**Product: agricultural spraying hexacopter, 10 litres**

**Who and why**
- Growers and spraying contractors with small, steep or wet plots that a tractor can't enter.
- Sold and repaired by farm-machinery dealers. A dealer must be able to change an arm with hand tools.
- 2,000 a year. Mid-priced: cost matters, but not above field life.

**Targets**
- 10 litres of spray, 10 kg.
- Take-off mass 25 kg at most, the limit of the lighter licence class.
- 12 minutes in the air at a mean draw of 3.1 kW.
- Full thrust at least twice the take-off weight.
- Spray 2 L/min or more at 3 bar, over a swath of at least 3 m.
- A firm landing of 3 g at 25 kg does no damage.

**Transport**
- Stowed, it fits a pickup bed: 1.1 x 1.0 x 0.7 m, batteries removed.
- One person stows it and opens it without tools.

**Must work with**
- Two of the lithium packs that dealers already stock and charge: 22.2 V, 16 Ah, 190 x 88 x 57 mm, 2.0 kg each, with AS150U plugs.

**Environment**
- Up to 45 °C, sun, dust, rain and drifting spray; rinsed after each day.

**Our factory**
- We make moulded plastic and light-alloy equipment.
- Our moulds take side slides only at right angles, and have no unscrewing cores.

The designer's answer:

**What 25 kg leaves**

Ten kilograms of liquid leave 15 kg for everything else, and the two packs take 4 kg of that. I set 15 kg as the dry budget.

In hover each rotor lifts 25 x 9.81 / 6 = 41 N. I choose 584 mm propellers on a circle of 702 mm radius. Neighbouring axes are then also 702 mm apart, so the tips pass with 118 mm between them.

The packs can be wired in parallel or in series. At 3.1 kW each plug carries 70 A either way, within the 90 A that an AS150U bears without end. But at 22.2 V each arm's leads would carry 23 A instead of 12, with four times the loss in the same wire. So the distribution board joins the packs in series to give 44.4 V.

I expect 74 A in a fully loaded hover, or 548 W a rotor. Even if all of it reached the shaft at 4,200 rpm (440 rad/s), that would be 1.25 N m. A frameless outer-rotor motor with a 62 x 15 mm stator is rated at 1.5 N m and peaks at 3.2, so it drives the propeller directly, without a reducer. I expect 102 N of thrust at 44.4 V and 130 N on freshly charged packs. Torque grows with thrust: at 102 N it is at most 1.25 x 102 / 41 = 3.1 N m, but at 130 N it may pass the motor's peak, which a test stand has to show. The structure has to carry 130 N.

**Folding with the nozzles on**

Open, the craft is far too wide for the pickup, so the arms must fold. Folding them down looks natural, but the nozzles hang 285 mm under the arms. With the fold 374 mm inside the rotor axis and 472 mm above the floor, a nozzle's tip would swing on a radius of √(374² + 285²) = 470 mm. It would all but scrape the ground, and at the sides it would run into the skids. So the arms fold sideways about vertical pivots, all the same way round, and the rods stay upright. Each pivot lies 30 mm beside its tube's axis. The fold stops at 114.7 degrees, with the rotor axis 431 mm from the centre; just before that the tube snaps into a clip on the next arm's hinge.

The lock must carry 130 N x 374 mm = 49 N m. I don't want a latch that rattles loose. The hinge body and the knuckle on the outer tube each carry half of a 44 x 6 mm thread, and a ribbed sleeve screws over both and wedges them together on a cone. It takes seven turns an arm, which is slow but needs no tool. The sleeve has 3.5 mm of travel left when it seats, for moulding scatter and wear.

The inner tube is a 35 mm rounded-square 6063-T6 extrusion with 1.5 mm walls. Where it leaves the hub it sees 130 x 525 = 68 N m on a section modulus of about 1,600 mm³: 43 MPa. With a bolt hole taken out the nominal stress is still below 55 MPa, against a yield of about 170. The hole's edge can see three times that, so its fatigue life has to be worked out. The outer tube is carbon, 30 x 27 mm. At the knuckle's mouth it bears 130 x 320 / 912 = 46 MPa.

**Six sockets at 60 degrees**

Stacked plates with tube clamps would make a hub, but one full of loose pieces and open to spray. One ribbed moulding in PA6-GF30 closes it. Its six tube sockets would need slides at 60 degrees, which our moulds don't have. So each socket is moulded first, with its threaded collar, and the hub is shot over all six. A rib round each neck keys it, and two M4 bolts pass through hub, socket and tube. Root caps and lock sleeves are moulded plain and threaded on the lathe, as we have no unscrewing cores.

**Pods and propellers**

Motor controllers in the hub would share one closed space and send three heavy phase wires through every fold. In the pods they need one supply pair and a signal cable, and the cover's fins hang in the rotor's wash. Motor base and cover are die-cast A380, at 12,000 of each a year. They clamp the carbon tube between them. Both bearing seats are bored in one cut, and spring pins at knuckle and pod set the rotor upright. Rubber grommets seal the leads at both ends of the inner tube and at the pod. The slack for the fold lies in the outer tube.

The blades are moulded in glass-filled PA6 and fold on 5 mm shoulder screws between two aluminium plates. I estimate a pull of 3.2 kN a blade at 7,300 rpm. Across the eye that is 3,200 / ((30 - 11) x 6) = 28 MPa; the thinner neck just outside it bears somewhat more. Both have still to be checked for notch, fatigue and creep in damp nylon at 45 °C, and thickened if they fall short. With 12 mm shoulders and a 6 mm lower plate, the screws would enter that plate by only 1.2 mm, which would put about 270 MPa of bearing pressure there at top speed. So the shoulders are 14 mm long and enter an 8 mm plate by 3.2 mm: 1,600 / (5 x 3.2) = 100 MPa, and 107 in the 3 mm upper plate. A wave washer under each screw head gives the friction that holds a blade where it is put.

**Liquid, packs and legs**

A spray boom under the tank would be one more thing to fold. The rotors already stand where I want nozzles, so rods hang under the two side and two rear pods, 1.4 m across the outer pair, and in forward flight the spray falls behind the nose camera. Silicone couplings let a rod give way when it strikes a crop. Four 110-015 nozzles pass about 0.59 L/min each at 3 bar, 2.4 in all. The diaphragm pump is rated at 5 L/min and 3.5 bar. In a free loop under the tank, the long hose to the right-hand nozzles would clear the floor by only 12 mm, where any stubble reaches it. So it runs close under the pump and clears the floor by 58 mm, slightly more than the tank's elbow does. Taller stubble can still touch both, so they need a guard, which isn't in the model yet.

The HDPE tank lies between the legs with the packs strapped on top, where they slide out to the rear. At 2,000 a year I have it rotationally moulded: the mould's pins leave blind sockets for the inserts, and the 3 mm wall stays thick at the shoulders. Its threaded necks are turned from pipe and welded on.

Legs, skids and rails are all 18 x 15 mm carbon tube, so one moulded tee joins them everywhere. A 3 g landing puts 25 x 9.81 x 3 / 4 = 184 N on each leg. The foot stands 141 mm outside the seat's mouth, so with all four feet down a leg sees at most 26 N m, or 88 MPa, before the tank's clamps help.

**Assembly and service**

The distribution board goes into the hub's well on its cover, then come the legs. Each arm is built on with its motor, bolted, capped and plugged into the board. The tank follows with its pump, then rods, hoses, deck, avionics and canopy; propellers and packs come last. To change an arm, the dealer lifts canopy and deck, unplugs the leads, frees the hose or the GNSS mast where the arm carries one, unscrews the root cap and draws two bolts.

**Verdict against the brief**

- *Take-off mass, 25 kg: missed.* I estimate the pieces at about 15.9 kg dry, and wire adds 0.8. With 10 litres that is 26.7 kg. Until weight comes out, 25 kg leaves room for about 8.3 litres, which weighing the finished craft must confirm. At least 1.7 kg must go, and also what the stronger hinges and the guard under the tank add. Hub, tank and pod castings, with walls of 3 mm and less, can hardly spare that alone; what every piece but the packs can give has to be worked out against its strength.
- *10 litres: not shown.* I estimate 10.4 litres to the neck, too thin a margin for an estimate; a moulded tank has to be filled and measured. The 10 kg payload isn't met within the mass limit.
- *12 minutes at 3.1 kW: to be tested.* It takes 620 Wh of the packs' 710, or 87 per cent, which leaves little for ageing or a reserve. I have the flight controller land the craft by itself while the charge still suffices; that point has to be measured on aged packs, and may cost minutes.
- *Thrust: to be tested.* 6 x 102 / 245 = 2.5 times the weight, or 2.3 at 26.7 kg. It is for seconds only: all rotors together draw about 300 A through plugs that bear 90 A without end. I have the flight controller cut the current back to 90 A before they overheat, which is still more than the 74 A of a loaded hover; how soon has to be tested.
- *Spray rate and swath: to be tested.* The nozzles are rated at 2.4 L/min together at 3 bar, which leaves 0.5 bar of the pump's rating for losses in the hoses. Without the rotors' wash, 110 degree fans span 3 m from 0.56 m above the crop: 1.4 + 2 x 0.56 x tan 55°.
- *Stowed size: met*, about 950 x 860 x 614 mm of the 1,100 x 1,000 x 700 allowed. *Stowing by one person without tools: met*, as sleeves and clips work by hand, but in two rounds: each pod comes to lie where the next arm stood, so all arms are first swung to about 90 degrees and then pressed into their clips.
- *Packs: met.* Both fit the tank's top, 180 mm wide in a 196 mm bay, and either fits either socket.
- *Landing: to be tested*, above all the leg seats' screws in the hub, and a landing on one skid.
- *45 °C, sun, dust, rain, spray and rinsing: to be tested.* Pods and well are gasketed, and the well has a drain, but the bells' fans draw dust and spray through the windings.
- *Arm change with hand tools: met*, with 2 and 3 mm hex keys, and cutters for the ties. *Cost: not costed*; the parts must be priced before release. *Field life: not shown*; fatigue and the locks' wear need endurance tests.

One weak spot remains, and there the strength I want is missed. The hinge's half-round nose sees about 27 MPa at full thrust and, by my estimate, twice that in its 1 mm root fillet. Fillet and wall must grow to suit damp nylon at 45 °C under repeated load, perhaps at the price of a wider sleeve; by how much has to be worked out. The hinge, the blades' eyes and the blade screws' seats need proof tests before the first flight.

The model that follows has neither the lighter pieces nor the stronger hinge yet. Both hold up its release: the weight for the licence, the hinge for safety.

design.py (build123d, millimetres) builds the pieces and their assembly, and ends with product, the parts list, where each made piece names the folder of its shop programs. Part 1 of 4:

FILE: design.py
"""Six-rotor crop sprayer with a 10 litre tank and folding arms. The nose points to +y; arm Mn points 60 n degrees from +x."""
import math
from functools import cache

from build123d import *


# ---- Layout
ROTOR_R = 702
ARM_Z = 472
ARMS = range(1, 7)
ARM_STEP = 60
SPRAY_ARMS = (3, 4, 5, 6)
DRAFT = 1
RIB_DRAFT = 0.6
CAST_DRAFT = 3
SHUT_OFF = 5  # the lean of faces on which a mould's halves shut
CLEAR = {3: 3.4, 4: 4.5, 5: 5.1}
INSERT_D, INSERT_L = 4, 5  # screws in inserts, clinch nuts and tapped metal take threadlocker, which isn't drawn
THREAD_DEPTH, THREAD_CREST, THREAD_PLAY = 0.2, 0.3, 0.2  # coarse threads: shares of the pitch, and play a side

# ---- Hub; heights from the arm axes
HUB_FACE, HUB_FACE_HALF, HUB_NOTCH, HUB_NOSE, HUB_NOSE_HALF = 163, 35, 148, 168, 30
HUB_TOP, HUB_BELT, HUB_BOTTOM, HUB_CHAMFER = 28, -26, -42, 13
HUB_WALL, RIB, WEB, RIB_ROOT = 2.4, 1.2, 2, 0.8
WELL_R = 67
RINGS = (86, 108, 130, 148)
SIDE_RIB = 20
VENT_YS = (-16, -8, 0, 8, 16)
FLUTE_XS = (-24, -12, 0, 12, 24)
ROOT_BOLT_RS = (97, 139)
ROOT_SEAT = 21.5
COLLAR_D, COLLAR_PITCH, COLLAR_FROM, COLLAR_END = 46, 4, 161.5, 177.5
CANOPY_SCREW_R, CANOPY_POST, CANOPY_SEAT = 153, 34, 37
WELL_SCREW_R, WELL_SCREW_ANGLES = 72, (30, 150, 210, 330)
BARREL_W, BARREL_NECK_W, BARREL_FROM, BARREL_KEY, BARREL_LAND, BARREL_DRAFT = 39, 35.6, 64.5, 74, 8, 0.5  # the arm sockets inside the hub
HOLDER_Y, HOLDER_SCREW_X, HOLDER_SCREW_Y, SOCKET_X, SOCKET_Y = -122.5, 46, -4, 23, -135
SOCKET_SIZE, SOCKET_FLANGE, SOCKET_PITCH = (27, 26, 14), (29.4, 3), 12  # AS150U housing
RISER_HOLES = [(side * 70, -64) for side in (1, -1)]
LAMP_Z, CAMERA_Z, CAMERA_SCREW_X, PORT_Z = 12, 2, 22, 14
LAMP_HOLE, CAMERA_HOLE, AERIAL_HOLE, GROMMET_HOLE = 12, 10, 6.4, 11
NOSE_T, FLANK_T, AERIAL_STUD = 3.7, 3, 7.5  # walls under the nuts of camera and aerials
GASKET_FREE, GASKET_T, NYLON_T = 2, 1.4, 0.5  # foam as cut and as squeezed, sealing washers
DECK_T, DECK_R, DECK_SLOT_Y, DECK_HOLE = 2, 78, 54, (36, -32)
DECK_SLOT, DECK_HOLE_D = (50, 16), 16
COVER_DEPTH, COVER_WALL, COVER_EAR = 17, 2, 4
LEAD_NOTCH, LEAD_Y, LEAD_Z, LEAD_D, LEAD_GROMMET_T, DRAIN_D = 23, -66, -7.8, 7, 8, 2
PDB_Z, PDB_R, PDB_T, PDB_SCREWS = -39, 56, 2, ((50, 0), (0, 50), (-50, 0), (0, -20))
ARM_SOCKET_R, MAIN_PAD_Y, MAIN_PAD_XS, MAIN_PAD_HOLE = 33, -44, (-16.5, -5.5, 5.5, 16.5), 5.2

# ---- Canopy
CANOPY_WALL, CANOPY_HEM, CANOPY_HOLE = 2, 24, 3.8
DOME_PLAN = ((132, 38), (102, 90), (52, 146))  # one quarter
DOME_ROWS = ((33, 1), (49, 0.88), (62, 0.68), (70, 0.4))  # height, share of the plan
CHEEK_PLAN, CHEEK_RISE = ((30, -56), (117, 26), (117, -42), (92, -68), (74, -116), (30, -116)), 2.5
SPINE_ROWS = ((0, 58, 80), (52, 54, 76), (104, 43, 64), (154, 28, 43))  # y, half width, crown

# ---- Arms; x mostly from the fold pivot, the inner tube's ends from the hub's centre
INNER_W, INNER_CORNER, INNER_WALL, INNER_FROM, INNER_TO = 35, 12, 1.5, 88, 316
CLINCH_HOLE = 4.2  # self-clinching nut M3
SOCKET_PLAY = 0.3
PIN_D, PIN_L, PIN_HOLE, KNUCKLE_PIN_X, POD_PIN_X = 3, 5, 3.1, 42, -66  # ISO 8752; they set the rotor axes upright
SUPPLY_BORE, THROTTLE_D = 4.4, 3.2
TUBE_GROMMET_L, TUBE_GROMMET_OUT, TUBE_WAYS = 11, 6, ((7, -7), (7, 7), (7, 0))  # minus, plus, throttle
OUTER_D, OUTER_WALL = 30, 1.5
FOLD_R, FOLD_Y, FOLD_ANGLE = 328, 30, 114.7
HINGE_FROM, HINGE_W, FLANGE_FROM, FLANGE_TO = -65, 41, -6, -3
HINGE_SCREW_XS = (-53, -24)
EAR_IN, EAR_OUT, EAR_END = 18, 22.3, 7
KNUCKLE_D, KNUCKLE_FROM, KNUCKLE_TO, TUBE_FROM, PIVOT_BARREL_D = 34, -2.9, 54, 1, 12.6
LOCK_D, LOCK_PITCH, LOCK_FROM, LOCK_RELIEF, LOCK_TO, LOCK_TURNS = 44, 6, 11, 31, 38, 7
LOCK_TAKE_UP = 3.5  # travel that the sleeve has left when its cone seats
NOSE_END, NOSE_D, NOSE_TIP_D, NOSE_ROOT = 48, 41.4, 40, 1
SLEEVE_D, SLEEVE_END, SLEEVE_RIBS = 49, 60, 24
CAP_D, CAP_L, CAP_RIBS, SEAL_T = 52, 16, 36, 2
CLIP_X, CLIP_Y = -3, -30  # the clip's pivot; its stop stays behind the lock sleeve's take-up
CLIP_T, CLIP_LUG, CLIP_HALF, CLIP_REACH, CLIP_ANGLE, CLIP_STOP = 12, 11, 15, 60, 144, 8
HOSE_TIE_R, HOSE_CLIP_R, HOSE_DROP, CLIP_WIDTH, CLIP_EAR, CLIP_SCREW = 232, 502, 29, 8, 3.5, 6
HOSE_TIE_LEAN, HOSE_CLIP_LEAN, HOSE_AT_FOLD = 45, 25, (39, -26)  # tie and clip lean toward the pivot, and the hose bows sideways past its nut, which gives the fold its slack

# ---- Pods and rotors; from the rotor axis at the arm's height
POD_R, POD_WALL, POD_GAP, POD_TOP, POD_FLOOR, POD_FINS = 36, 2.5, 0.4, 15, 13, 18.5
NECK_END, NECK_R, TUBE_STOP = -88, 18, -45
POD_EAR, FIN_PITCH, NECK_FIN_PITCH = 6, 5.5, 4.6
POD_SCREWS = [(x, side * 21) for x in (-83, -74, 34) for side in (1, -1)]
LENS_HALF, LENS_HIGH, LENS_FROM, LENS_TO = 13, 6, 36, 45.5
LENS_SEAL_X, LENS_SEAL_W, LENS_GLAND = 37.4, 1.6, 1.2  # the seal's section, free and squeezed
ESC_R, ESC_Z, ESC_T, ESC_SCREW_R, ESC_SCREW_ANGLES = 31.5, -7.5, 1.6, 27, (70, 110, 208, 332)
ESC_SUPPLY_PADS = ((-17, -7.2), (-17, -0.8))
SINK_PLAN, SINK_CORNER, SINK_RISE = (-22, 22, 2.5, 17), 3, 1.5  # the cover's raised land for the thermal pad
TAIL_D, TAIL_HOLE, TAILS = 2, 5, ((-14.6, 19), (0, 24), (14.6, 19))  # winding tails
NECK_GROMMET_T, NECK_WAYS = 4, ((-7.2, 5), (-0.8, 5), (6, 6))  # minus, plus, throttle
POST_D, POST_TOP, POST_LIP = 25, 36, 1.5
STATOR_D, STATOR_Z, STATOR_H, SLOTS, POLES = 62, 20, 15, 24, 28
BELL_D, BELL_FROM, BELL_RIM, BELL_FACE, BELL_TOP, BELL_PAD_R, YOKE_T = 69.4, 16.5, 38, 43, 44, 15, 1.5
FAN_ROOF, FAN_FOOT, FAN_VANES, FAN_FOOT_W, VANE_T = 41, 36, 12, 7, 1.8
SHAFT_D, SHAFT_END, SHAFT_HEAD_D, SHAFT_HEAD_H = 8, 10, 10, 3
BEARING_D, BEARING_SEAT, BEARING_W, BEARING_ZS = 19, 18.995, 6, (12.5, 28.5)  # 698 in a J7 seat
CLIP_GROOVE_D, CLIP_GROOVE_W, SHAFT_CLIP_T = 7.6, 0.9, 0.8  # DIN 471
RING_GROOVE_D, RING_GROOVE_W, RING_T, RING_BOSS = 20, 1.1, 1, 10  # DIN 472
INNER_RING_D, BALL_PITCH_D, BALL_D, PRELOAD_T = 11.5, 13.5, 3.2, 0.8
PROP_PCD, PROP_HEAD_D, PROP_SUNK, BLADE_PIVOT, SEAT_T, CLAMP_T = 20, 6, 5.2, 22, 8, 3
ROOT_D, ROOT_T, BUSH_D, PAD_D, WAVE_D, WAVE_T, WASHER_T = 30, 6, 11, 22, 15, 0.8, 1
SHOULDER_D, SHOULDER_L, SHOULDER_THREAD = 5, 14, 5  # each blade pulls with 3.2 kN at 7,300 rpm, on full packs
BLADE_ROWS = ((4, 25, 0, 4.6, 0), (18, 26, 2, 5.3, 0), (36, 35, 13, 4.8, 0), (58, 49, 19, 4.4, 0), (90, 53, 17, 4.2, 0.5), (130, 48, 13, 3.8, 1.5),
              (175, 40, 10, 3.2, 3), (220, 31, 8, 2.6, 4.5), (252, 22, 7, 2, 6), (270, 10, 7, 1.4, 7))  # from the pivot, chord, pitch angle, thickness, rise
BLADE_FOLD = 128
ROTOR_POSE = {1: 5, 2: 150, 3: 122, 4: 26, 5: 32, 6: 42}

# ---- Drop rods; heights from the arm axes
MOUNT_SCREW_Y, MOUNT_T, MOUNT_TAP, MOUNT_DRILL = 12, 3.5, 5.4, 6.2
COUPLING_FROM, COUPLING_TO, COUPLING_D, COUPLING_BORE = -34, -72, 18, 13
PIP_D, PIP_ZS = 4, (-41, -65)
ROD_D, ROD_WALL, ROD_FROM, ROD_TO = 14, 1, -56, -228
ROD_SLOT_Z, ROD_SLOT_L, ROD_SLOT_W = -97, 28, 7
VALVE_Z, NOZZLE_TIP = -246, -285
VALVE_WAY = {3: 180, 4: 180, 5: 180, 6: 0}
PIGTAIL_Z, PIGTAIL_R, PIGTAIL_ANGLE, PIGTAIL_END, UNION_L = -114, 28, 52, 22, 32

# ---- Landing gear; heights from the floor
LEG_D, LEG_WALL, LEG_SPLAY, LEG_Y = 18, 1.5, 20, 60
LEG_BORE, LEG_MOUTH = 18.25, 19.4  # 23/32 inch reamer, and its lead-in
SKID_X, SKID_Z, SKID_L, FOAM_D, FOAM_L = 260, 15, 504, 30, 156
FOAM_BORE = 17
SEAT_SCREWS = [(x, y) for x in (14, -14) for y in (17, -17)]
FLANGE_T, SEAT_L, LEG_STOP = 4, 46, 8
PINCH_X, PINCH_HALF, SEAT_PINCH, TANK_PINCH, TANK_CLAMP_L = 16.5, 5, (-26, -39), (20, 36), 44
FOOT_SCREWS = ((-31, 17), (-31, -17))
TEE_HALF, TEE_BRANCH, TEE_SCREW, TEE_PAD, TEE_NUT, TEE_SLIT = 22, 36, 15.5, 6.5, 4.5, 2.2
RAIL_Z = 378
LEG_CLIP_Z, LEG_CLIP_REACH, LEG_TIES = {1: 178, -1: 135}, 22, {"lower tie": 276, "upper tie": 330}

# ---- Tank and what it carries; heights from the floor
TANK_WALL, TANK_EDGE, TANK_PARTING = 3, 7, 212
TANK_ROWS = ((166, 78, -152, 140, 14), (198, 166, -180, 168, 74), (TANK_PARTING, 168, -182, 170, 75), (230, 164, -179, 166, 73), (294, 124, -164, 142, 44))  # z, half width, rear, front, corner
SUMP_ROWS = ((130, 62, 10, 112, 14), (176, 78, -12, 132, 18))
PROW_ROWS = ((176, 80, 100, 182), (TANK_PARTING, 122, 100, 204), (296, 113, 100, 199))  # z, half width at the rear, rear, front
LEDGE_Z, LEDGE_X, LEDGE_HALF = 222, 139, 92
BAY_Z, BAY_HALF, BAY_FRONT = 272, 98, 92
SHOULDER_INSERT_X, SHOULDER_INSERT_YS = 114, (-112, 56)
STRAP_Y, STRAP_W, STRAP_T, STRAP_GROOVE = -22, 25, 1.5, 264
FILLER_Y, FILLER_D, FILLER_PITCH, FILLER_BORE, FILLER_DECK, FILLER_TOP = 168, 100, 4, 86, 298, 334
OUTLET_Y, OUTLET_D, OUTLET_PITCH, OUTLET_BORE, OUTLET_END = 60, 48, 3, 38, 110
NECK_CHAMFER, NECK_SPIGOT, NECK_FLANGE, NECK_FLANGE_T, OUTLET_CAP_H = 0.4, 2, 4, 2, 15  # the chamfer as a share of the pitch
BAND_H, BAND_SCREW, BAND_EAR, BAND_SLOT = 10, 57.5, 4, (32, 4)
FILLER_CAP_D, FILLER_CAP_H, CAP_WALL, TETHER_T, TETHER_REACH = 122, 24, 2.5, 1.5, 62
PLATE_T, PLATE_HALF, PLATE_REAR, PLATE_FRONT = 2, 90, -140, 84
PLATE_SCREWS = ((0, 78), (55, -130), (-55, -130))
PACK_SIZE, PACK_X = (88, 190, 57), 46
PACK_PAD, PACK_PAD_YS = (72, 16, 3), (-100, 56)
PUMP_Y, PUMP_PLATE_T, PUMP_PORT_Y, PUMP_PORT_Z, PUMP_AXIS_Z = -88, 4, 42, -42, -27
PUMP_PLATE_SCREWS = [(x, y) for x in (58, -58) for y in (22, -22)]
PUMP_SCREWS = [(x, y) for x in (31, -31) for y in (10, -26)]
ELBOW_Z, FITTING_REACH, HOSE_GRIP, HOSE_WALL, COLLET_BITE = 64, 20, 12, 1.25, 0.3
SUCTION_HOSE, MAIN_HOSE, ARM_HOSE, LEG_CABLE, DATA_CABLE = 10, 8, 6, 4.5, 2.8
MAST_AT, MAST_TOP, BRACKET_T = (-34, -24), 124, 4


# ---- Sketches and features
def sin(angle):
    return math.sin(math.radians(angle))


def cos(angle):
    return math.cos(math.radians(angle))


def tan(angle):
    return math.tan(math.radians(angle))


def turn(points, angle, about=(0, 0)):
    """Plane points turned about the origin, then set down at about."""
    return [(about[0] + x * cos(angle) - y * sin(angle), about[1] + x * sin(angle) + y * cos(angle)) for x, y in points]


def polar(radius, angle):
    return radius * cos(angle), radius * sin(angle)


def rect(x0, x1, y0, y1):
    return [(x0, y0), (x1, y0), (x1, y1), (x0, y1)]


def square(width, height=None):
    return rect(-width / 2, width / 2, -(height or width) / 2, (height or width) / 2)


def hexagon(flats, at=(0, 0)):
    return turn([polar(flats / 2 / cos(30), 60 * k) for k in range(6)], 0, at)


def both_sides(half):
    """A closed outline from its half at +y."""
    return [*half, *((x, -y) for x, y in reversed(half) if y)]


def inset(points, by):
    """A polygon with every side moved inward."""
    corners = [Vector(*p) for p in points]
    sides = [(b - a).normalized() for a, b in zip(corners, corners[1:] + corners[:1])]
    sense = math.copysign(1, sum(a.cross(b).Z for a, b in zip(corners, corners[1:] + corners[:1])))
    normals = [Vector(-s.Y, s.X) * sense for s in sides]
    moved = [c + (normals[k - 1] + normals[k]) * (by / (1 + normals[k - 1].dot(normals[k]))) for k, c in enumerate(corners)]
    return [(p.X, p.Y) for p in moved]


def sketch(points, z=0, radius=0, plane=Plane.XY):
    """A polygon with rounded corners, z above a plane."""
    face = Face(Wire.make_polygon([(x, y, z) for x, y in points]))
    return plane * (face.fillet_2d(radius, face.vertices()) if radius else face)


def skin(sections):
    """A ruled loft whose flat sides are true planes."""
    sides = Solid.make_loft([s.outer_wire() for s in sections], True).faces()
    flat = lambda side: Face(Wire.make_polygon([side.position_at(u, v) for u, v in rect(0, 1, 0, 1)]))
    return Solid(Shell([flat(s) if s.geom_type == GeomType.BSPLINE and s.is_planar else s for s in sides]))


def prism(points, z0, z1, draft=0, radius=0, plane=Plane.XY):
    """An extrusion that narrows by its draft from z0 to z1."""
    if not draft:
        return Solid.extrude(sketch(points, z0, radius, plane), plane.z_dir * (z1 - z0))
    lean = abs(z1 - z0) * tan(draft)
    return skin([sketch(points, z0, radius, plane), sketch(inset(points, lean), z1, radius and radius - lean, plane)])


def peg(d, z0, z1, at=(0, 0), draft=0, plane=Plane.XY):
    """A round extrusion that narrows by its draft from z0 to z1."""
    foot = Plane(plane.from_local_coords((*at, z0)), plane.x_dir, plane.z_dir * math.copysign(1, z1 - z0))
    length = abs(z1 - z0)
    return Solid.make_cone(d / 2, d / 2 - length * tan(draft), length, foot) if draft else Solid.make_cylinder(d / 2, length, foot)


def eased(room, mouth, radius):
    """A pocket's room with every edge rounded but those at the height of its mouth."""
    room = room.solid()
    return room.fillet(radius, [edge for edge in room.edges() if abs(edge.center().Z - mouth) > 0.01])


def dished(body, floor, radius):
    """A body, or a pocket's room, with the edges at the height floor rounded."""
    return body.fillet(radius, [edge for edge in body.edges() if abs(edge.center().Z - floor) < 0.01])


def pad(*sizes, **more):
    add(prism(*sizes, **more))


def pocket(*sizes, **more):
    add(prism(*sizes, **more), mode=Mode.SUBTRACT)


def bosses(d, z0, z1, places=((0, 0),), draft=0, plane=Plane.XY):
    add([peg(d, z0, z1, at, draft, plane) for at in places])


def holes(d, z0, z1, places=((0, 0),), draft=0, plane=Plane.XY):
    add([peg(d, z0, z1, at, draft, plane) for at in places], mode=Mode.SUBTRACT)


def spin(profile, plane=Plane.XY, arc=360, mode=Mode.ADD):
    """Revolves (radius, height) points about a plane's normal."""
    revolve(plane * sketch(profile, plane=Plane.XZ), Axis(plane.origin, plane.z_dir), arc, mode=mode)


def lead_in(bore, mouth, z, inward, plane=Plane.XY):
    """A 90 degree countersink at the height z."""
    holes(mouth, z, z + inward * (mouth - bore), draft=45, plane=plane)


def grip_ribs(count, radius, z0, z1, width, plane=Plane.XY):
    """Ribs round a cap, drafted like its wall."""
    lean = abs(z1 - z0) * tan(DRAFT)
    section = lambda r, w: both_sides([(r - 1, w / 2 + 0.4), (r + 0.9, w / 2 - 0.3)])
    add([skin([sketch(turn(section(r, w), 360 * k / count), z, plane=plane) for r, w, z in ((radius, width, z0), (radius - lean, width - lean, z1))]) for k in range(count)])


ALONG_X = Plane.YZ  # sketch (y, z), height x
ALONG_Y = Plane.ZX  # sketch (z, x), height y
LEVEL = Plane.XY.rotated((0, LEG_SPLAY, 0))  # the horizontal, seen from a leg
ON_COLLAR = Rot(0, 90, 0)  # the collars' threads start underneath
SIDES = (1, -1)
FORE, AFT, RIGHT, LEFT, UP, DOWN = (0, 1, 0), (0, -1, 0), (1, 0, 0), (-1, 0, 0), (0, 0, 1), (0, 0, -1)


def helix_grooves(floor, mouth, width, pitch, start, length):
    """One groove a turn along z, with 30 degree flanks; it is width wide at the radius floor, and passes +x at the height start."""
    first, flare = start - pitch, width / 2 + abs(mouth - floor) * tan(30)
    section = sketch([(floor, first - width / 2), (mouth, first - flare), (mouth, first + flare), (floor, first + width / 2)], plane=Plane.XZ)
    groove = Solid.sweep(section, Edge.make_helix(pitch, pitch, floor, (0, 0, first)), is_frenet=True)
    return [Pos(0, 0, pitch * k) * groove for k in range(math.ceil(length / pitch) + 2)]


def thread_root(d, pitch):
    return d / 2 - THREAD_DEPTH * pitch


def thread_bore(d, pitch):
    """The bore in which a 60 degree thread is cut."""
    return d - 1.08 * pitch


@cache
def threaded_ring(d, pitch, start, end):
    """A coarse outside thread along z."""
    root = thread_root(d, pitch)
    with BuildPart() as ring:
        spin([(root - 1.5, start), (d / 2, start), (d / 2, end - 1.5), (root - 0.3, end), (root - 1.5, end)])
        for groove in helix_grooves(root, d / 2 + 0.3, pitch * (1 - THREAD_CREST - 2 * THREAD_DEPTH * tan(30)), pitch, start - pitch / 2, end - start):
            add(groove, mode=Mode.SUBTRACT)
    return ring.part


def nut_thread(d, pitch, start, relief, end):  # the moulds have no unscrewing cores, so caps and sleeves are threaded on the lathe
    """Cuts a coarse inside thread along z, which runs out in a relief."""
    floor, bore = d / 2 + THREAD_PLAY, thread_root(d, pitch) + THREAD_PLAY
    holes(2 * floor + 0.2, relief, end)
    for groove in helix_grooves(floor, bore - 0.3, pitch * THREAD_CREST, pitch, start, relief - start):
        if cut := groove & peg(d + 5, start - 1, (relief + end) / 2):
            add(cut, mode=Mode.SUBTRACT)


def make_ring(outside, bore, length):
    with BuildPart() as ring:
        with BuildSketch():
            Circle(outside / 2)
            Circle(bore / 2, mode=Mode.SUBTRACT)
        extrude(amount=length)
    return ring.part


# ---- Hub
def leg_x(z):
    return SKID_X - (z - SKID_Z) * tan(LEG_SPLAY)


def mirrored(points):
    """Points beside one arm, as they lie beside the next."""
    return turn([(x, -y) for x, y in reversed(points)], ARM_STEP)


def bay_edge(n, less=0):
    """The hub's outline from arm n to the middle of the bay that follows it."""
    middle = turn([(HUB_NOSE - less, -HUB_NOSE_HALF), (HUB_NOSE - less, 0)] if n % 3 == 1 else [(HUB_NOTCH - less, 0)], ARM_STEP / 2)
    return [(HUB_FACE - less, HUB_FACE_HALF - less / 3), *middle]


def ring_plan(radius):
    return [p for n in ARMS for p in turn([(radius, -SIDE_RIB), (radius, SIDE_RIB)], ARM_STEP * n)]


HUB_PLAN = [p for n in ARMS for p in turn(bay_edge(n)[:2] + mirrored(bay_edge(n)[:-1]), ARM_STEP * n)]
WELL_SCREWS = [polar(WELL_SCREW_R, a) for a in WELL_SCREW_ANGLES]
CANOPY_SCREWS = [polar(CANOPY_SCREW_R, ARM_STEP * n) for n in ARMS]
HOLDER_SCREWS = [(s * HOLDER_SCREW_X, HOLDER_Y + HOLDER_SCREW_Y) for s in SIDES]
ROOT_BOLTS = [polar(r, ARM_STEP * n) for n in ARMS for r in ROOT_BOLT_RS]
LEGS = [(sx, sy) for sx in SIDES for sy in SIDES]
LEG_SCREWS = [(sx * (leg_x(ARM_Z + HUB_BELT) + x), sy * LEG_Y + y) for sx, sy in LEGS for x, y in SEAT_SCREWS]
INSERT_HOLES = ((CANOPY_SCREWS, CANOPY_POST, -13.5), (WELL_SCREWS, HUB_TOP, -27), (WELL_SCREWS + HOLDER_SCREWS, HUB_BOTTOM, 38), (LEG_SCREWS, HUB_BELT, 7.5))  # places, mouth, depth


def wall_plane(angle, z):
    """The hub's drafted outer wall at the middle of the side that lies toward angle."""
    a, b = max(zip(HUB_PLAN, HUB_PLAN[1:] + HUB_PLAN[:1]), key=lambda e: (Vector(e[0]) + Vector(e[1])).normalized().dot(Vector(polar(1, angle))))
    along = (Vector(b) - Vector(a)).normalized()
    out = Vector(along.Y, -along.X)
    return Plane((Vector(a) + Vector(b)) / 2 - out * (z * tan(DRAFT)) + Vector(0, 0, z), along, out + Vector(0, 0, tan(DRAFT)))


TAIL_WALL, NOSE_WALL, GROMMET_WALL = wall_plane(270, LAMP_Z), wall_plane(90, CAMERA_Z), wall_plane(39, PORT_Z)
AERIAL_WALLS = [wall_plane(a, PORT_Z) for a in (321, 219)]
CAMERA_SCREWS = [(s * CAMERA_SCREW_X, 16) for s in SIDES]


def socket_core(floor, mouth):
    """The room for an inner tube along x: drafted, with four parallel lands that hold the tube."""
    size = INNER_W + SOCKET_PLAY
    with BuildPart() as core:
        pad(square(size + 0.2), floor, mouth, -RIB_DRAFT, INNER_CORNER, ALONG_X)
        add([prism(turn(both_sides([(size / 2, 2.5), (size / 2 + 2, 5)]), 90 * k), floor, mouth, plane=ALONG_X) for k in range(4)], mode=Mode.SUBTRACT)
        pad(square(size + 2.8), mouth, mouth - math.copysign(1.6, mouth - floor), 45, INNER_CORNER + 1.4, ALONG_X)
    return core.part


def barrel_core():
    """The room for an inner tube, held by four parallel lands with a lead-in, and the cable way from its stop to the well."""
    half = (INNER_W + SOCKET_PLAY) / 2
    land = prism([(INNER_FROM, half), (COLLAR_END - 3, half), (COLLAR_END, half + 1), (INNER_FROM, half + 1)], -BARREL_LAND / 2, BARREL_LAND / 2)
    with BuildPart() as core:
        pad(square(2 * half + 0.1), INNER_FROM, COLLAR_END, -BARREL_DRAFT, INNER_CORNER + 0.2, ALONG_X)
        add([Rot(90 * k, 0, 0) * land for k in range(4)], mode=Mode.SUBTRACT)
        pad(square(INNER_W - 2 * INNER_WALL + 0.4), INNER_FROM, BARREL_FROM, RIB_DRAFT, INNER_CORNER - INNER_WALL, ALONG_X)
    return core.part


COLLAR_ROOT_D = 2 * thread_root(COLLAR_D, COLLAR_PITCH) - 0.2


def barrel_form():
    """An arm socket's outside, without its thread; a rib round its neck keys it in the hub, and its sides are drafted from the middle."""
    section = lambda half, x: sketch(both_sides([(half + 0.2, 0), (half, half), (-half, half), (-half - 0.2, 0)]), x, INNER_CORNER + half - INNER_W / 2 - 0.2, ALONG_X)
    neck, body = BARREL_NECK_W / 2, BARREL_W / 2
    with BuildPart() as form:
        extrude(section(neck, BARREL_FROM), INNER_FROM - BARREL_FROM, RIGHT)
        extrude(section(body, INNER_FROM - WEB), COLLAR_FROM - INNER_FROM + WEB, RIGHT)
        add(skin([section(neck - 0.3, BARREL_KEY - 0.5), section(body, BARREL_KEY), section(body, BARREL_KEY + WEB), section(neck - 0.3, BARREL_KEY + WEB + 0.5)]))
        bosses(COLLAR_ROOT_D, COLLAR_FROM, COLLAR_END, plane=ALONG_X)
    return form.part


def make_arm_socket():  # slides can't draw at 60 degrees, so each socket is moulded first, and the hub over all six
    """Barrel and threaded collar in one; x runs from the hub's centre."""
    with BuildPart() as socket:
        add(barrel_form())
        add(ON_COLLAR * threaded_ring(COLLAR_D, COLLAR_PITCH, CAP_FROM, COLLAR_END - 0.2))
        add(barrel_core(), mode=Mode.SUBTRACT)
        holes(CLEAR[4], -ROOT_SEAT, ROOT_SEAT, [(r, 0) for r in ROOT_BOLT_RS])
    return socket.part


def hub_form(less=0):
    rows = ((HUB_BOTTOM + less, HUB_CHAMFER - less / 2), (HUB_BELT + less / 3, -HUB_BELT * tan(DRAFT)), (0, 0), (HUB_TOP + less, HUB_TOP * tan(DRAFT)))
    return skin([sketch(inset(HUB_PLAN, lean + less), z) for z, lean in rows])


def hub_pockets(n):
    """The cells between the ribs, over one arm and the bay after it: those that open upward, and those that open downward. Bay 1 is a nose, bay 0 takes a leg."""
    down = lambda cell, floor: prism(inset(cell, RIB / 2), HUB_TOP, floor, RIB_DRAFT)
    up = lambda cell, roof: prism(inset(cell, RIB / 2), HUB_BOTTOM, roof, RIB_DRAFT)
    rim = HUB_FACE - HUB_WALL
    steps = (WELL_R + 1, *RINGS)
    barrel = prism(square(2 * ROOT_SEAT - 1), 0, HUB_FACE, radius=INNER_CORNER + 2, plane=ALONG_X)
    bolt_bosses = lambda z: [peg(12, z, 0, (r, 0), -RIB_DRAFT) for r in ROOT_BOLT_RS]
    over = [rect(a, b, 0, s * SIDE_RIB) for a, b in zip(steps, (*RINGS, rim)) for s in SIDES]
    vents = [rect(RINGS[-1] + 1, rim, y - 3.6, y + 3.6) for y in VENT_YS]
    middle = lambda r: polar(r * cos(ARM_STEP / 2) + SIDE_RIB * sin(ARM_STEP / 2), ARM_STEP / 2)
    bands = [[middle(a), (a, SIDE_RIB), (b, SIDE_RIB), middle(b)] for a, b in zip(steps, RINGS)]
    last = [middle(RINGS[-1]), (RINGS[-1], SIDE_RIB), (rim, SIDE_RIB), *bay_edge(n, HUB_WALL + 0.8 * (n % 3 == 1))]
    whole = lambda half: half[1:-1] + mirrored(half[1:-1])
    pair = lambda *halves: [c for h in halves for c in (h, mirrored(h))]
    upper = [down(c, WEB) - barrel - bolt_bosses(HUB_TOP) for c in over] + [down(c, -1) for c in pair(bands[0])]
    lower = [up(c, -WEB) - barrel - bolt_bosses(HUB_BOTTOM) for c in over[:-2] + vents] + [up(c, -1 - WEB) for c in pair(bands[0])]
    if n % 3 == 1:
        upper += [down(whole(bands[3]), -1), down(whole(last), HUB_BOTTOM) & (Rot(0, 0, -ARM_STEP) * hub_form(HUB_WALL + 0.5))]
        lower += [up(c, -1 - WEB) for c in pair(bands[3])] + [up(c, HUB_TOP - WEB) for c in pair(*bands[1:3])]
    else:
        recess = [(RINGS[0], SIDE_RIB), (HUB_FACE + 20, SIDE_RIB)]
        upper += [down(c, HUB_BELT + HUB_WALL) for c in pair(*bands[1:3], bands[3][:2] + last[2:])]
        lower += [up(recess + mirrored(recess), HUB_BELT)]
    return [eased(c, HUB_TOP, RIB_ROOT) for c in upper], [eased(c, HUB_BOTTOM, RIB_ROOT) for c in lower]


@cache
def hub_cells():
    """All cells that open upward, and all that open downward."""
    bays = hub_pockets(0), hub_pockets(1)
    return [[Rot(0, 0, ARM_STEP * n) * cell for n in ARMS for cell in bays[n % 3 == 1][side]] for side in (0, 1)]


def make_hub(drilled=True):
    upper, lower = hub_cells()
    barrel = barrel_form()
    with BuildPart() as hub:
        add(hub_form())
        add([*upper, *lower, *(prism(inset(ring_plan(WELL_R), 1.4), 0, z, -RIB_DRAFT) for z in (HUB_TOP, HUB_BOTTOM))], mode=Mode.SUBTRACT)
        # Bosses for inserts
        add([*(peg(8.4, CANOPY_POST, INNER_W / 2, at, -DRAFT) for at in CANOPY_SCREWS),
             *(peg(8, z, -WEB, at, -RIB_DRAFT) for places, z in ((WELL_SCREWS, HUB_TOP), (WELL_SCREWS + HOLDER_SCREWS, HUB_BOTTOM)) for at in places),
             *(peg(8.6, HUB_BELT + 1, HUB_BELT + 10, at, DRAFT) for at in LEG_SCREWS)])
        # The arm sockets' room, seats for bolts and nuts, holes for inserts and grommets, flutes
        add([*(Rot(0, 0, ARM_STEP * n) * barrel for n in ARMS),
             *(peg(8, ROOT_SEAT, HUB_TOP, at, -DRAFT) for at in ROOT_BOLTS),
             *(Rot(0, 0, ARM_STEP * n) * prism(hexagon(7.1, (r, 0)), -ROOT_SEAT, HUB_BOTTOM, -RIB_DRAFT) for n in ARMS for r in ROOT_BOLT_RS),
             *(peg(INSERT_D + 0.04, z, z + depth, at, RIB_DRAFT) for places, z, depth in INSERT_HOLES for at in places),
             *(peg(GROMMET_HOLE, HUB_BELT + HUB_WALL + 1, HUB_BELT - 1, at) for at in RISER_HOLES),
             *(prism([(s * (HUB_NOSE - y), z) for y, z in ((0, HUB_BELT + 2), (HUB_CHAMFER + 1.5, HUB_BOTTOM), (0, HUB_BOTTOM))], x - 2.5, x + 2.5, plane=ALONG_X) for x in FLUTE_XS for s in SIDES)], mode=Mode.SUBTRACT)
        holes(CLEAR[4], -ROOT_SEAT, ROOT_SEAT, ROOT_BOLTS)
        if drilled:
            add([peg(d, 1, -5, at, plane=wall) for wall, at, d in HUB_SIDE_HOLES], mode=Mode.SUBTRACT)
    return hub.part


HUB_SIDE_HOLES = [(TAIL_WALL, (0, 0), LAMP_HOLE), (NOSE_WALL, (0, 6), CAMERA_HOLE), (GROMMET_WALL, (0, 0), GROMMET_HOLE),
                  *((w, (0, 0), AERIAL_HOLE) for w in AERIAL_WALLS), *((NOSE_WALL, at, CLEAR[3]) for at in CAMERA_SCREWS)]


def canopy_form(less):
    """The canopy's brim, dome, raised cheeks and spine, less a wall."""
    if less:
        rows = ((CANOPY_HEM - 1, less - 2.1), (HUB_TOP + GASKET_T, less - 1.9), (35.5, 4))
    else:
        rows = ((CANOPY_HEM, -2.1), (31, -1.8), (37.5, 3))
    quarter = [*DOME_PLAN, *((-x, y) for x, y in reversed(DOME_PLAN))]
    plan = both_sides(quarter)
    spine = []
    for y, half, crown in [*((-y, w, z) for y, w, z in SPINE_ROWS[:0:-1]), *SPINE_ROWS]:
        y -= less * y / SPINE_ROWS[-1][0] * (abs(y) == SPINE_ROWS[-1][0])
        top, foot, half = crown - less * (1 + (y / 250) ** 2), 32 - less, half - less / 2
        flare = half + (top - 4 - foot) * 0.8
        eaves = [(half, y, top - 4), (flare, y, foot), (-flare, y, foot), (-half, y, top - 4)]
        spine.append(Face(Wire([*Wire.make_polygon(eaves, close=False).edges(), Edge.make_three_point_arc(eaves[-1], (0, y, top), eaves[0])])))
    with BuildPart() as form:
        add(skin([*(sketch(inset(HUB_PLAN, by), z) for z, by in rows), sketch([(0.6 * x, 0.6 * y) for x, y in HUB_PLAN], 49 - less)]))
        dome = loft([sketch(inset([(share * x, share * y) for x, y in plan], less * share * 0.6), z - less * 0.9, 24 * share) for z, share in DOME_ROWS])
        for s in SIDES:
            add((Pos(0, 0, CHEEK_RISE) * dome.solid()) & prism(inset([(s * x, y) for x, y in CHEEK_PLAN], less), 38, 76, 12, 12))
        loft(spine)
    return form.part


def make_canopy(pierced=True):
    with BuildPart() as canopy:
        add(canopy_form(0))
        add(canopy_form(CANOPY_WALL), mode=Mode.SUBTRACT)
        seat = HUB_TOP + GASKET_T
        add(skin([sketch(inset(HUB_PLAN, -1), seat), sketch(inset(HUB_PLAN, 2.6), 35.5)]) - prism(inset(HUB_PLAN, 2.8), seat, 36, DRAFT))  # land for the gasket
        bosses(11.5, CANOPY_POST, CANOPY_SEAT + 2, CANOPY_SCREWS, -DRAFT)
        holes(8, CANOPY_SEAT, CANOPY_SEAT + 8, CANOPY_SCREWS, -5)
        if pierced:
            holes(CANOPY_HOLE, CANOPY_POST, CANOPY_SEAT, CANOPY_SCREWS)
    return canopy.part


def make_canopy_gasket():
    with BuildPart() as gasket:
        pad(inset(HUB_PLAN, 0.4), 0, GASKET_FREE)
        pocket(inset(HUB_PLAN, 3.4), 0, GASKET_FREE)
    return gasket.part


def make_deck():
    with BuildPart() as deck:
        with BuildSketch():
            Polygon(*ring_plan(DECK_R), align=None)
            fillet(vertices(), 6)
            with Locations(*((0, s * DECK_SLOT_Y) for s in SIDES)):
                SlotOverall(*DECK_SLOT, mode=Mode.SUBTRACT)
            with Locations(*((s * DECK_HOLE[0], DECK_HOLE[1]) for s in SIDES)):
                Circle(DECK_HOLE_D / 2, mode=Mode.SUBTRACT)
        extrude(amount=DECK_T)
        holes(CLEAR[3], 0, DECK_T, WELL_SCREWS)
    return deck.part


WELL_PLAN, NOTCH_FLOOR = ring_plan(WELL_R + 1), COVER_WALL - COVER_DEPTH + 0.5
LEAD_WAY = rect(-LEAD_NOTCH, LEAD_NOTCH, -WELL_R - 8, -WELL_R + 8)


def make_well_cover():
    """A tray under the well; its origin lies on the hub's underside, where its four feet stop the gasket's squeeze."""
    rim, floor = -GASKET_T, COVER_WALL - COVER_DEPTH
    with BuildPart() as cover:
        add(dished(prism(WELL_PLAN, rim, -COVER_DEPTH, DRAFT, 6), -COVER_DEPTH, COVER_WALL))
        add([prism(turn(rect(WELL_R - 2, WELL_SCREW_R + 5, -6, 6), a), rim, -COVER_EAR, DRAFT, 2) for a in WELL_SCREW_ANGLES])
        add(dished(prism(inset(WELL_PLAN, COVER_WALL), rim, floor, DRAFT, 4), floor, COVER_WALL / 2), mode=Mode.SUBTRACT)
        bosses(6, rim, 0, WELL_SCREWS, DRAFT)
        bosses(7, PDB_Z - HUB_BOTTOM, floor, PDB_SCREWS, -DRAFT)
        holes(2.35, PDB_Z - HUB_BOTTOM, floor + 2, PDB_SCREWS, RIB_DRAFT)
        holes(CLEAR[3], 0, -COVER_EAR, WELL_SCREWS)
        pocket(LEAD_WAY, rim, NOTCH_FLOOR, 3)
        holes(DRAIN_D, floor, -COVER_DEPTH)  # drain
    return cover.part


def make_well_gasket():
    with BuildPart() as gasket:
        pad(WELL_PLAN, 0, GASKET_FREE, radius=6)
        pocket(inset(WELL_PLAN, 3), 0, GASKET_FREE, radius=3)
    return gasket.part


def make_lead_grommet():
    """Shuts the notch in which the main leads leave the well, and seals on each of them; sketched as seen from behind."""
    with BuildPart() as grommet:
        pad(rect(-LEAD_NOTCH - 0.4, LEAD_NOTCH + 0.4, NOTCH_FLOOR - 0.6, 0.2 - GASKET_T), 0, LEAD_GROMMET_T, DRAFT, 1)
        holes(LEAD_D, 0, LEAD_GROMMET_T, [(x, LEAD_Z) for x in MAIN_PAD_XS])
    return grommet.part


SOCKET_MOUTH, SOCKET_BACK = (SOCKET_Y - HOLDER_Y + s * SOCKET_SIZE[1] / 2 for s in (-1, 1))


def holder_core():
    """The room for both sockets, their flanges and their leads."""
    width, _, height = SOCKET_SIZE
    rooms = ((width + 0.2, SOCKET_MOUTH - 3, SOCKET_BACK - 0.5), (SOCKET_FLANGE[0] + 0.2, SOCKET_BACK - SOCKET_FLANGE[1] - 0.1, SOCKET_BACK + 0.1), (width - 2, SOCKET_BACK - 2, SOCKET_BACK + 9))
    return [eased(prism(rect(s * SOCKET_X - w / 2, s * SOCKET_X + w / 2, a, b), -height, 0, -RIB_DRAFT), 0, 1) for s in SIDES for w, a, b in rooms]


def holder_form():
    """The holder's body; its open ends lean."""
    half, depth = SOCKET_X + SOCKET_SIZE[0] / 2 + 3.2, SOCKET_SIZE[2] + 2
    section = lambda z, side, end: sketch(rect(side - half, half - side, SOCKET_MOUTH + end, SOCKET_BACK + 3.5 - end), z, 2)
    return skin([section(0, 0, 0), section(-depth, depth * tan(DRAFT), depth * tan(SHUT_OFF))])


def make_plug_holder():
    """The sockets' mouths lie flush with its rear, a finger's width apart."""
    width, _, height = SOCKET_SIZE
    between = SOCKET_X - width / 2 - 3.2
    with BuildPart() as holder:
        add(holder_form())
        pad(rect(-HOLDER_SCREW_X - 5, HOLDER_SCREW_X + 5, HOLDER_SCREW_Y - 10, HOLDER_SCREW_Y + 6), 0, -3, DRAFT, 3)
        add(holder_core(), mode=Mode.SUBTRACT)
        add(eased(prism(rect(-between, between, SOCKET_MOUTH + 2, 2), 0, -height, DRAFT), 0, 1), mode=Mode.SUBTRACT)
        holes(CLEAR[3], 0, -3, [(s * HOLDER_SCREW_X, HOLDER_SCREW_Y) for s in SIDES])
    return holder.part


def make_tail_lens():
    plan = [(-12, -10), (12, -10), (17, 10), (-17, 10)]
    with BuildPart() as lens:
        add(dished(prism(plan, 0, 6, 8, 3.5), 6, 1.6))
        add(dished(prism(inset(plan, 1.6), 0, 4.4, 8, 2), 4.4, 0.8), mode=Mode.SUBTRACT)
        add([prism(rect(x - 0.7, x + 0.7, -6, 6), 6, 6.5, 20) for x in range(-9, 10, 3)])
    return lens.part


# ---- Arms
def make_inner_tube():  # an aluminium extrusion
    """Its origin lies at the fold pivot's station."""
    with BuildPart() as tube:
        with BuildSketch(ALONG_X.offset(INNER_FROM - FOLD_R)):
            RectangleRounded(INNER_W, INNER_W, INNER_CORNER)
            RectangleRounded(INNER_W - 2 * INNER_WALL, INNER_W - 2 * INNER_WALL, INNER_CORNER - INNER_WALL, mode=Mode.SUBTRACT)
        extrude(amount=INNER_TO - INNER_FROM)
        holes(CLEAR[4], -INNER_W, INNER_W, [(r - FOLD_R, 0) for r in ROOT_BOLT_RS])
        holes(CLINCH_HOLE, -INNER_W, INNER_W, [(x, 0) for x in HINGE_SCREW_XS])
        holes(CLINCH_HOLE, -INNER_W, INNER_W, [(0, x) for x in HINGE_SCREW_XS], plane=ALONG_Y)
    return tube.part


CAP_DEPTH, CAP_RELIEF = CAP_L - 2.5, 8.5
CAP_FROM = COLLAR_END + SEAL_T - 0.3 - CAP_DEPTH
CAP_BORE, SLEEVE_BORE = (thread_root(*size) + THREAD_PLAY for size in ((COLLAR_D, COLLAR_PITCH), (LOCK_D, LOCK_PITCH)))


def make_root_cap(threaded=True):
    with BuildPart() as cap:
        spin([(CAP_BORE + 0.7, 0), (CAP_D / 2, 0), (CAP_D / 2 - 0.3, CAP_L - 1.5), (CAP_D / 2 - 1.8, CAP_L), (20.5, CAP_L), (20.5, CAP_DEPTH), (CAP_BORE - 0.06, CAP_DEPTH), (CAP_BORE + 0.06, 0.6)])
        if threaded:
            nut_thread(COLLAR_D, COLLAR_PITCH, 0, CAP_RELIEF, CAP_DEPTH)
        grip_ribs(CAP_RIBS, CAP_D / 2, 0, CAP_L - 2.5, 2)
    return cap.part


def make_root_seal():
    with BuildPart() as seal:
        with BuildSketch():
            Circle(CAP_BORE - 0.2)
            RectangleRounded(INNER_W - 0.6, INNER_W - 0.6, INNER_CORNER - 0.3, mode=Mode.SUBTRACT)
        extrude(amount=SEAL_T)
    return seal.part


LEAD_BORES = (SUPPLY_BORE, SUPPLY_BORE, THROTTLE_D - 0.2)


def make_tube_grommet():
    """Shuts an end of an inner tube and grips each lead; its closed face lies at z = 0."""
    size, corner = INNER_W - 2 * INNER_WALL, INNER_CORNER - INNER_WALL
    rows = ((0, -0.3), (TUBE_GROMMET_OUT, -0.3), (TUBE_GROMMET_OUT + 1, 0.3), (TUBE_GROMMET_L - 1.5, 0.3), (TUBE_GROMMET_L, -0.5))
    with BuildPart() as grommet:
        add(skin([sketch(square(size + 2 * over), z, corner + over) for z, over in rows]))
        pocket(square(size - 4), TUBE_GROMMET_L, 4, DRAFT, corner - 2)
        for place, bore in zip(TUBE_WAYS, LEAD_BORES):
            holes(bore, 0, 4, [place])
    return grommet.part


def hinge_core():
    """The tube's socket and the cable way behind it."""
    floor = INNER_TO - FOLD_R
    with BuildPart() as core:
        add(socket_core(floor, HINGE_FROM))
        pad(square(INNER_W - 2), floor, FLANGE_FROM, DRAFT, INNER_CORNER - 1, ALONG_X)
        bosses(30, FLANGE_FROM, FLANGE_TO + 0.5, draft=DRAFT, plane=ALONG_X)
    return core.part


def lock_half(start, keep):
    """Half of the lock thread and its cone: one on the hinge body's nose, the other on the knuckle."""
    with BuildPart() as half:
        spin([(KNUCKLE_D / 2 - 0.5, start), (NOSE_D / 2, start + 0.6), (NOSE_D / 2, LOCK_TO), (NOSE_TIP_D / 2, NOSE_END), (KNUCKLE_D / 2 - 0.5, NOSE_END + 0.6)], ALONG_X)
        add(Location(ALONG_X) * threaded_ring(LOCK_D, LOCK_PITCH, LOCK_FROM, LOCK_TO - LOCK_TAKE_UP))
        split(bisect_by=Plane.XZ, keep=keep)
    return half.part


HINGE_PAD = HINGE_W / 2 + 1.7


def make_hinge_body():
    half, lean = HINGE_W / 2, 0.3
    with BuildPart() as hinge:
        pad(square(HINGE_W), HINGE_FROM, FLANGE_TO - 2 * lean, radius=INNER_CORNER + 3, plane=ALONG_X)
        pad(square(HINGE_W + 1.6), HINGE_FROM, HINGE_FROM + 3, radius=INNER_CORNER + 3.8, plane=ALONG_X)
        pad(both_sides([(FLANGE_FROM - lean, 0), (FLANGE_FROM, half - 1.5), (FLANGE_TO - lean, half - 1.5), (FLANGE_TO, 0)]), -EAR_IN - 1, EAR_IN + 1)
        add(lock_half(FLANGE_TO - 1.5, Keep.TOP))
        ear = prism([(EAR_END - 0.4, 1 - half), (EAR_END, 0), (EAR_END - 0.6, FOLD_Y + 8), (-6, FOLD_Y + 8), (-18.5, FOLD_Y - 3), (-19, 0), (-9, -8), (-8.5, 1 - half)], -EAR_OUT, EAR_OUT, radius=3)
        gap = [(y, EAR_IN + abs(y) * tan(RIB_DRAFT)) for y in (40, 0, -40)]
        add(ear - prism(both_sides(gap), -30, 30, plane=ALONG_X))
        for s in SIDES:  # fans of pockets in the ears, and pads for the screws
            fan = [turn([(7.5, -1), (16, -3), (16, 3), (7.5, 1)], a, (0, FOLD_Y)) for a in (200, 232, 264)]
            add([prism(c, s * EAR_OUT, s * (EAR_OUT - 2), 3) for c in (*fan, rect(1, 4.5, -16, 11), rect(-5.5, -1, -16, 11), rect(-16.5, -7.5, 1, 12))], mode=Mode.SUBTRACT)
            bosses(9, s * (half - 1), s * HINGE_PAD, [(x, 0) for x in HINGE_SCREW_XS], 10)
            bosses(15, s * (half - 1), s * HINGE_PAD, [(sum(HINGE_SCREW_XS) / 2, 0)], 10)
            bosses(9, s * (half - 1), s * HINGE_PAD, [(0, x) for x in HINGE_SCREW_XS], plane=ALONG_Y)
        # Lug for the stowage clip
        add(Pos(CLIP_X, 0, 0) * (prism(rect(-4.4, 4.4, CLIP_Y - 4.4, 0), -15, 15, radius=4.2) & prism(square(2 * CLIP_LUG + 0.24, 8.6), -14, CLIP_Y - 5, RIB_DRAFT, plane=ALONG_Y)))
        toe, heel = turn([(CLIP_STOP, CLIP_T / 2), (0, CLIP_T / 2)], 180 + CLIP_ANGLE, (CLIP_X, CLIP_Y))  # the shoulder that stops the clip square to the folded arm
        add(prism([heel, toe, (toe[0] + 0.2, toe[1] + 2.5), (toe[0] + 0.4, -14), (heel[0], -14)], -15, 15) & prism(square(2 * CLIP_LUG - 1, 30), -14, CLIP_Y - 5, RIB_DRAFT, plane=ALONG_Y))
        add([prism(rect(z - 1.8, z + 1.8, CLIP_X - 6, LOCK_FROM), CLIP_Y - 5, -half - 0.5, DRAFT, plane=ALONG_Y) for z in (4.2, -4.2)], mode=Mode.SUBTRACT)
        nest = peg(KNUCKLE_D + 0.4, FLANGE_TO, NOSE_END + 1, plane=ALONG_X)
        add(nest.fillet(NOSE_ROOT, [nest.edges().sort_by(Axis.X)[0]]), mode=Mode.SUBTRACT)
        add(hinge_core(), mode=Mode.SUBTRACT)
        add([peg(d, -EAR_OUT, EAR_OUT, at) for at, d in HINGE_HOLES], mode=Mode.SUBTRACT)
        holes(CLEAR[3], -HINGE_PAD, HINGE_PAD, [(0, x) for x in HINGE_SCREW_XS], plane=ALONG_Y)
    return hinge.part


HINGE_HOLES = [((0, FOLD_Y), CLEAR[5]), ((CLIP_X, CLIP_Y), 3.2), *(((x, 0), CLEAR[3]) for x in HINGE_SCREW_XS)]


def knuckle_core():
    """The tube's socket: six parallel lands centre it, and the draft between them takes the glue."""
    with BuildPart() as core:
        spin([(0, KNUCKLE_FROM), (OUTER_D / 2 - OUTER_WALL, KNUCKLE_FROM), (OUTER_D / 2 - OUTER_WALL + 0.1, TUBE_FROM), (OUTER_D / 2 + 0.1, TUBE_FROM), (OUTER_D / 2 + 0.58, KNUCKLE_TO), (0, KNUCKLE_TO)], ALONG_X)
        land = both_sides([(OUTER_D / 2 + 0.05, 1), (OUTER_D / 2 + 1, 2.5)])
        add([prism(turn(land, 60 * k), TUBE_FROM, KNUCKLE_TO - 1.5, plane=ALONG_X) for k in range(6)], mode=Mode.SUBTRACT)
    return core.part

def make_knuckle(drilled=True):
    high = EAR_IN - 0.15
    with BuildPart() as knuckle:
        bosses(KNUCKLE_D, KNUCKLE_FROM, KNUCKLE_TO, plane=ALONG_X)
        chamfer(edges().sort_by(Axis.X)[0], NOSE_ROOT)
        add(lock_half(EAR_END + 1, Keep.BOTTOM))
        for s in SIDES:
            bosses(PIVOT_BARREL_D, 0, s * (EAR_IN + 0.15), [(0, FOLD_Y)], DRAFT)
            pad(rect(-1.6, 1.6, FOLD_Y, FOLD_Y + PIVOT_BARREL_D / 2 + 0.1), 0, s * 3, DRAFT)  # a flat for the gate
            pad([(KNUCKLE_FROM + 0.2, 5), (EAR_END, 5), (EAR_END, 22), (5, FOLD_Y), (KNUCKLE_FROM + 0.2, FOLD_Y)], 0, s * high, RIB_DRAFT)
            add(eased(prism(rect(-0.5, 4.6, 8, 24.6), s * (EAR_IN + 1), s * 1.5, DRAFT) - peg(KNUCKLE_D + 2, KNUCKLE_FROM, EAR_END, plane=ALONG_X), s * (EAR_IN + 1), 1), mode=Mode.SUBTRACT)
        add(knuckle_core(), mode=Mode.SUBTRACT)
        for s in SIDES:
            holes(CLEAR[5] if drilled else 4.9, s * (EAR_IN + 0.15), 0, [(0, FOLD_Y)], 0 if drilled else DRAFT)
        if drilled:
            holes(PIN_D, 0, LOCK_D / 2, [(0, KNUCKLE_PIN_X)], plane=ALONG_Y)
    return knuckle.part


def make_lock_sleeve(threaded=True):
    """Along z, at the stations of the hinge; its cone draws nose and knuckle together."""
    mouth, shoulder, taper = OUTER_D / 2 + 0.3, SLEEVE_END - 2.5, (NOSE_D - NOSE_TIP_D) / 2 / (NOSE_END - LOCK_TO)
    with BuildPart() as sleeve:
        spin([(SLEEVE_BORE + 0.9, LOCK_FROM), (SLEEVE_D / 2, LOCK_FROM), (SLEEVE_D / 2 - 0.6, 43), (SLEEVE_D / 2 - 3.5, SLEEVE_END - 1), (SLEEVE_D / 2 - 4.5, SLEEVE_END), (mouth, SLEEVE_END), (mouth, shoulder),
              (NOSE_D / 2 - taper * (shoulder - LOCK_TO), shoulder), (NOSE_D / 2, LOCK_TO), (SLEEVE_BORE - 0.1, LOCK_TO), (SLEEVE_BORE + 0.17, LOCK_FROM + 0.8)])
        if threaded:
            nut_thread(LOCK_D, LOCK_PITCH, LOCK_FROM, LOCK_RELIEF, LOCK_TO)
        grip_ribs(SLEEVE_RIBS, SLEEVE_D / 2, LOCK_FROM, 42, 3.2)
    return sleeve.part


def make_stowage_clip(drilled=True):
    """Its pivot is the y axis, its jaws open toward +x, and z = 0 is the parting."""
    fork, jaw = CLIP_LUG, OUTER_D / 2
    back = [(-4.5, fork), (-4.5, CLIP_HALF), (12, CLIP_HALF), (28, 13.5), (42, 14.5), (CLIP_REACH - 5, jaw + 3), (CLIP_REACH + 3, jaw + 3), (CLIP_REACH + 8, jaw + 1.5), (CLIP_REACH + 15, jaw + 3.5),
            (CLIP_REACH + 16, jaw + 1), (CLIP_REACH + 7, jaw - 1.2), (CLIP_REACH, jaw - 1.2)]
    bays = ((8.5, 18, 12.7, 12.1), (20, 29, 11.9, 11), (31, 42.5, 11, 13))
    cells = [*(rect(a, b, -3.2, 3.2) for a, b, *_ in bays),
             *([(a, s * 4.8), (b, s * 4.8), (b + 6 * (b > 40), s * v), (a, s * u)] for a, b, u, v in bays for s in SIDES)]
    with BuildPart() as clip:
        for s in SIDES:
            pad(both_sides([(6, fork), *back]), 0, s * CLIP_T / 2, RIB_DRAFT, 1.2)
        for s in SIDES:
            holes(OUTER_D, 0, s * CLIP_T / 2, [(CLIP_REACH, 0)], -RIB_DRAFT)
            add([prism(c, s * CLIP_T / 2, s, DRAFT, 1) for c in cells], mode=Mode.SUBTRACT)
        bosses(3, 1, -CLIP_Y - HINGE_W / 2, [(13.5, 0)], DRAFT)  # rests on the hinge body when stowed
        if drilled:
            holes(3.2, -CLIP_HALF, CLIP_HALF, plane=ALONG_Y)
    return clip.part


def make_hose_clip(tube=OUTER_D, hose=ARM_HOSE, reach=HOSE_DROP, drilled=True):
    """Two slit rings; one screw between them draws both shut."""
    with BuildPart() as clip:
        for s in SIDES:
            bosses(tube + 4.4, 0, s * CLIP_WIDTH / 2, draft=DRAFT)
            bosses(hose + 4.4, 0, s * CLIP_WIDTH / 2, [(reach, 0)], DRAFT)
            pad(rect(tube / 2 - 1, reach, -CLIP_EAR, CLIP_EAR), 0, s * CLIP_WIDTH / 2, RIB_DRAFT)
        for s in SIDES:
            holes(tube, 0, s * CLIP_WIDTH / 2, draft=-RIB_DRAFT)
            holes(hose, 0, s * CLIP_WIDTH / 2, [(reach, 0)], -RIB_DRAFT)
            pocket(rect(0, reach, -0.6, 0.6), 0, s * CLIP_WIDTH / 2, -DRAFT)
        if drilled:
            holes(CLEAR[3], -CLIP_EAR, CLIP_EAR, [(0, tube / 2 + CLIP_SCREW)], plane=ALONG_Y)
    return clip.part


def make_leg_clip(drilled=True):
    return make_hose_clip(LEG_D, LEG_CABLE, LEG_CLIP_REACH, drilled)


# ---- Pods and rotors
ESC_SCREWS = [polar(ESC_SCREW_R, a) for a in ESC_SCREW_ANGLES]
MOUNT_SCREWS = [(0, s * MOUNT_SCREW_Y) for s in SIDES]
PROP_SCREWS = [polar(PROP_PCD / 2, 45 + 90 * k) for k in range(4)]
BELL_HOLES = [polar(PROP_PCD / 2, 45 * k) for k in range(8)]
BLADE_PIVOTS = [(s * BLADE_PIVOT, 0) for s in SIDES]
POD_FLANGE = both_sides([(NECK_END, 25), (-69, 25), (-65, 22), (-44, 22), (-22, 28), (24, 26), (38.5, 25)])
SINK_Z = POD_WALL - POD_FLOOR + SINK_RISE
BLADE_Z = BELL_TOP + SEAT_T + NYLON_T + ROOT_T / 2
CLAMP_Z = BLADE_Z + ROOT_T / 2 + NYLON_T
SHOULDER_SUNK = SHOULDER_L - WAVE_T - ROOT_T - 2 * NYLON_T - CLAMP_T


def pod_room(height):
    """The room in half a pod for board, tube and lens."""
    with BuildPart() as room:
        bosses(2 * (POD_R - POD_WALL), 0, height - POD_WALL, draft=CAST_DRAFT)
        spin([(0, NECK_END - 1), (OUTER_D / 2, NECK_END - 1), (OUTER_D / 2, TUBE_STOP), (OUTER_D / 2 - OUTER_WALL, TUBE_STOP), (13, -38), (height - 4, -30), (0, -30)], ALONG_X)
        pad(rect(25, 48, -LENS_HALF - 0.4, LENS_HALF + 0.4), 0, LENS_HIGH + 0.05, CAST_DRAFT)
        gland = LENS_HALF + LENS_GLAND + 0.15
        pad(rect(LENS_SEAL_X - 0.6, LENS_SEAL_X + SEAL_T + 0.6, -gland, gland), 0, LENS_HIGH + LENS_GLAND, 2)
    return room.part


def pod_half(height):
    """What motor base and cover share: drum, lamp housing, flange and half of the tube clamp."""
    with BuildPart() as half:
        spin([(0, NECK_END + 1), (NECK_R, NECK_END + 2), (NECK_R, -38), (height - 1, -30), (0, -30)], ALONG_X)
        split(bisect_by=Plane.XY.offset(POD_GAP))
        spin([(0, POD_GAP), (POD_R, POD_GAP), (POD_R - 0.5, height - 1), (POD_R - 1.5, height), (0, height)])
        pad(POD_FLANGE, POD_GAP, POD_EAR, DRAFT, 3)
        pad(rect(20, 42, -16, 16), POD_GAP, LENS_HIGH + 3, CAST_DRAFT, 2)
        add([skin([sketch(rect(x - t, x + t, -w, w), z) for t, w, z in ((1.2, 21.5, POD_EAR - 1), (0.8, 15, 14))]) for x in (-68 + NECK_FIN_PITCH * k for k in range(7))])
        add(pod_room(height), mode=Mode.SUBTRACT)
    return half.part
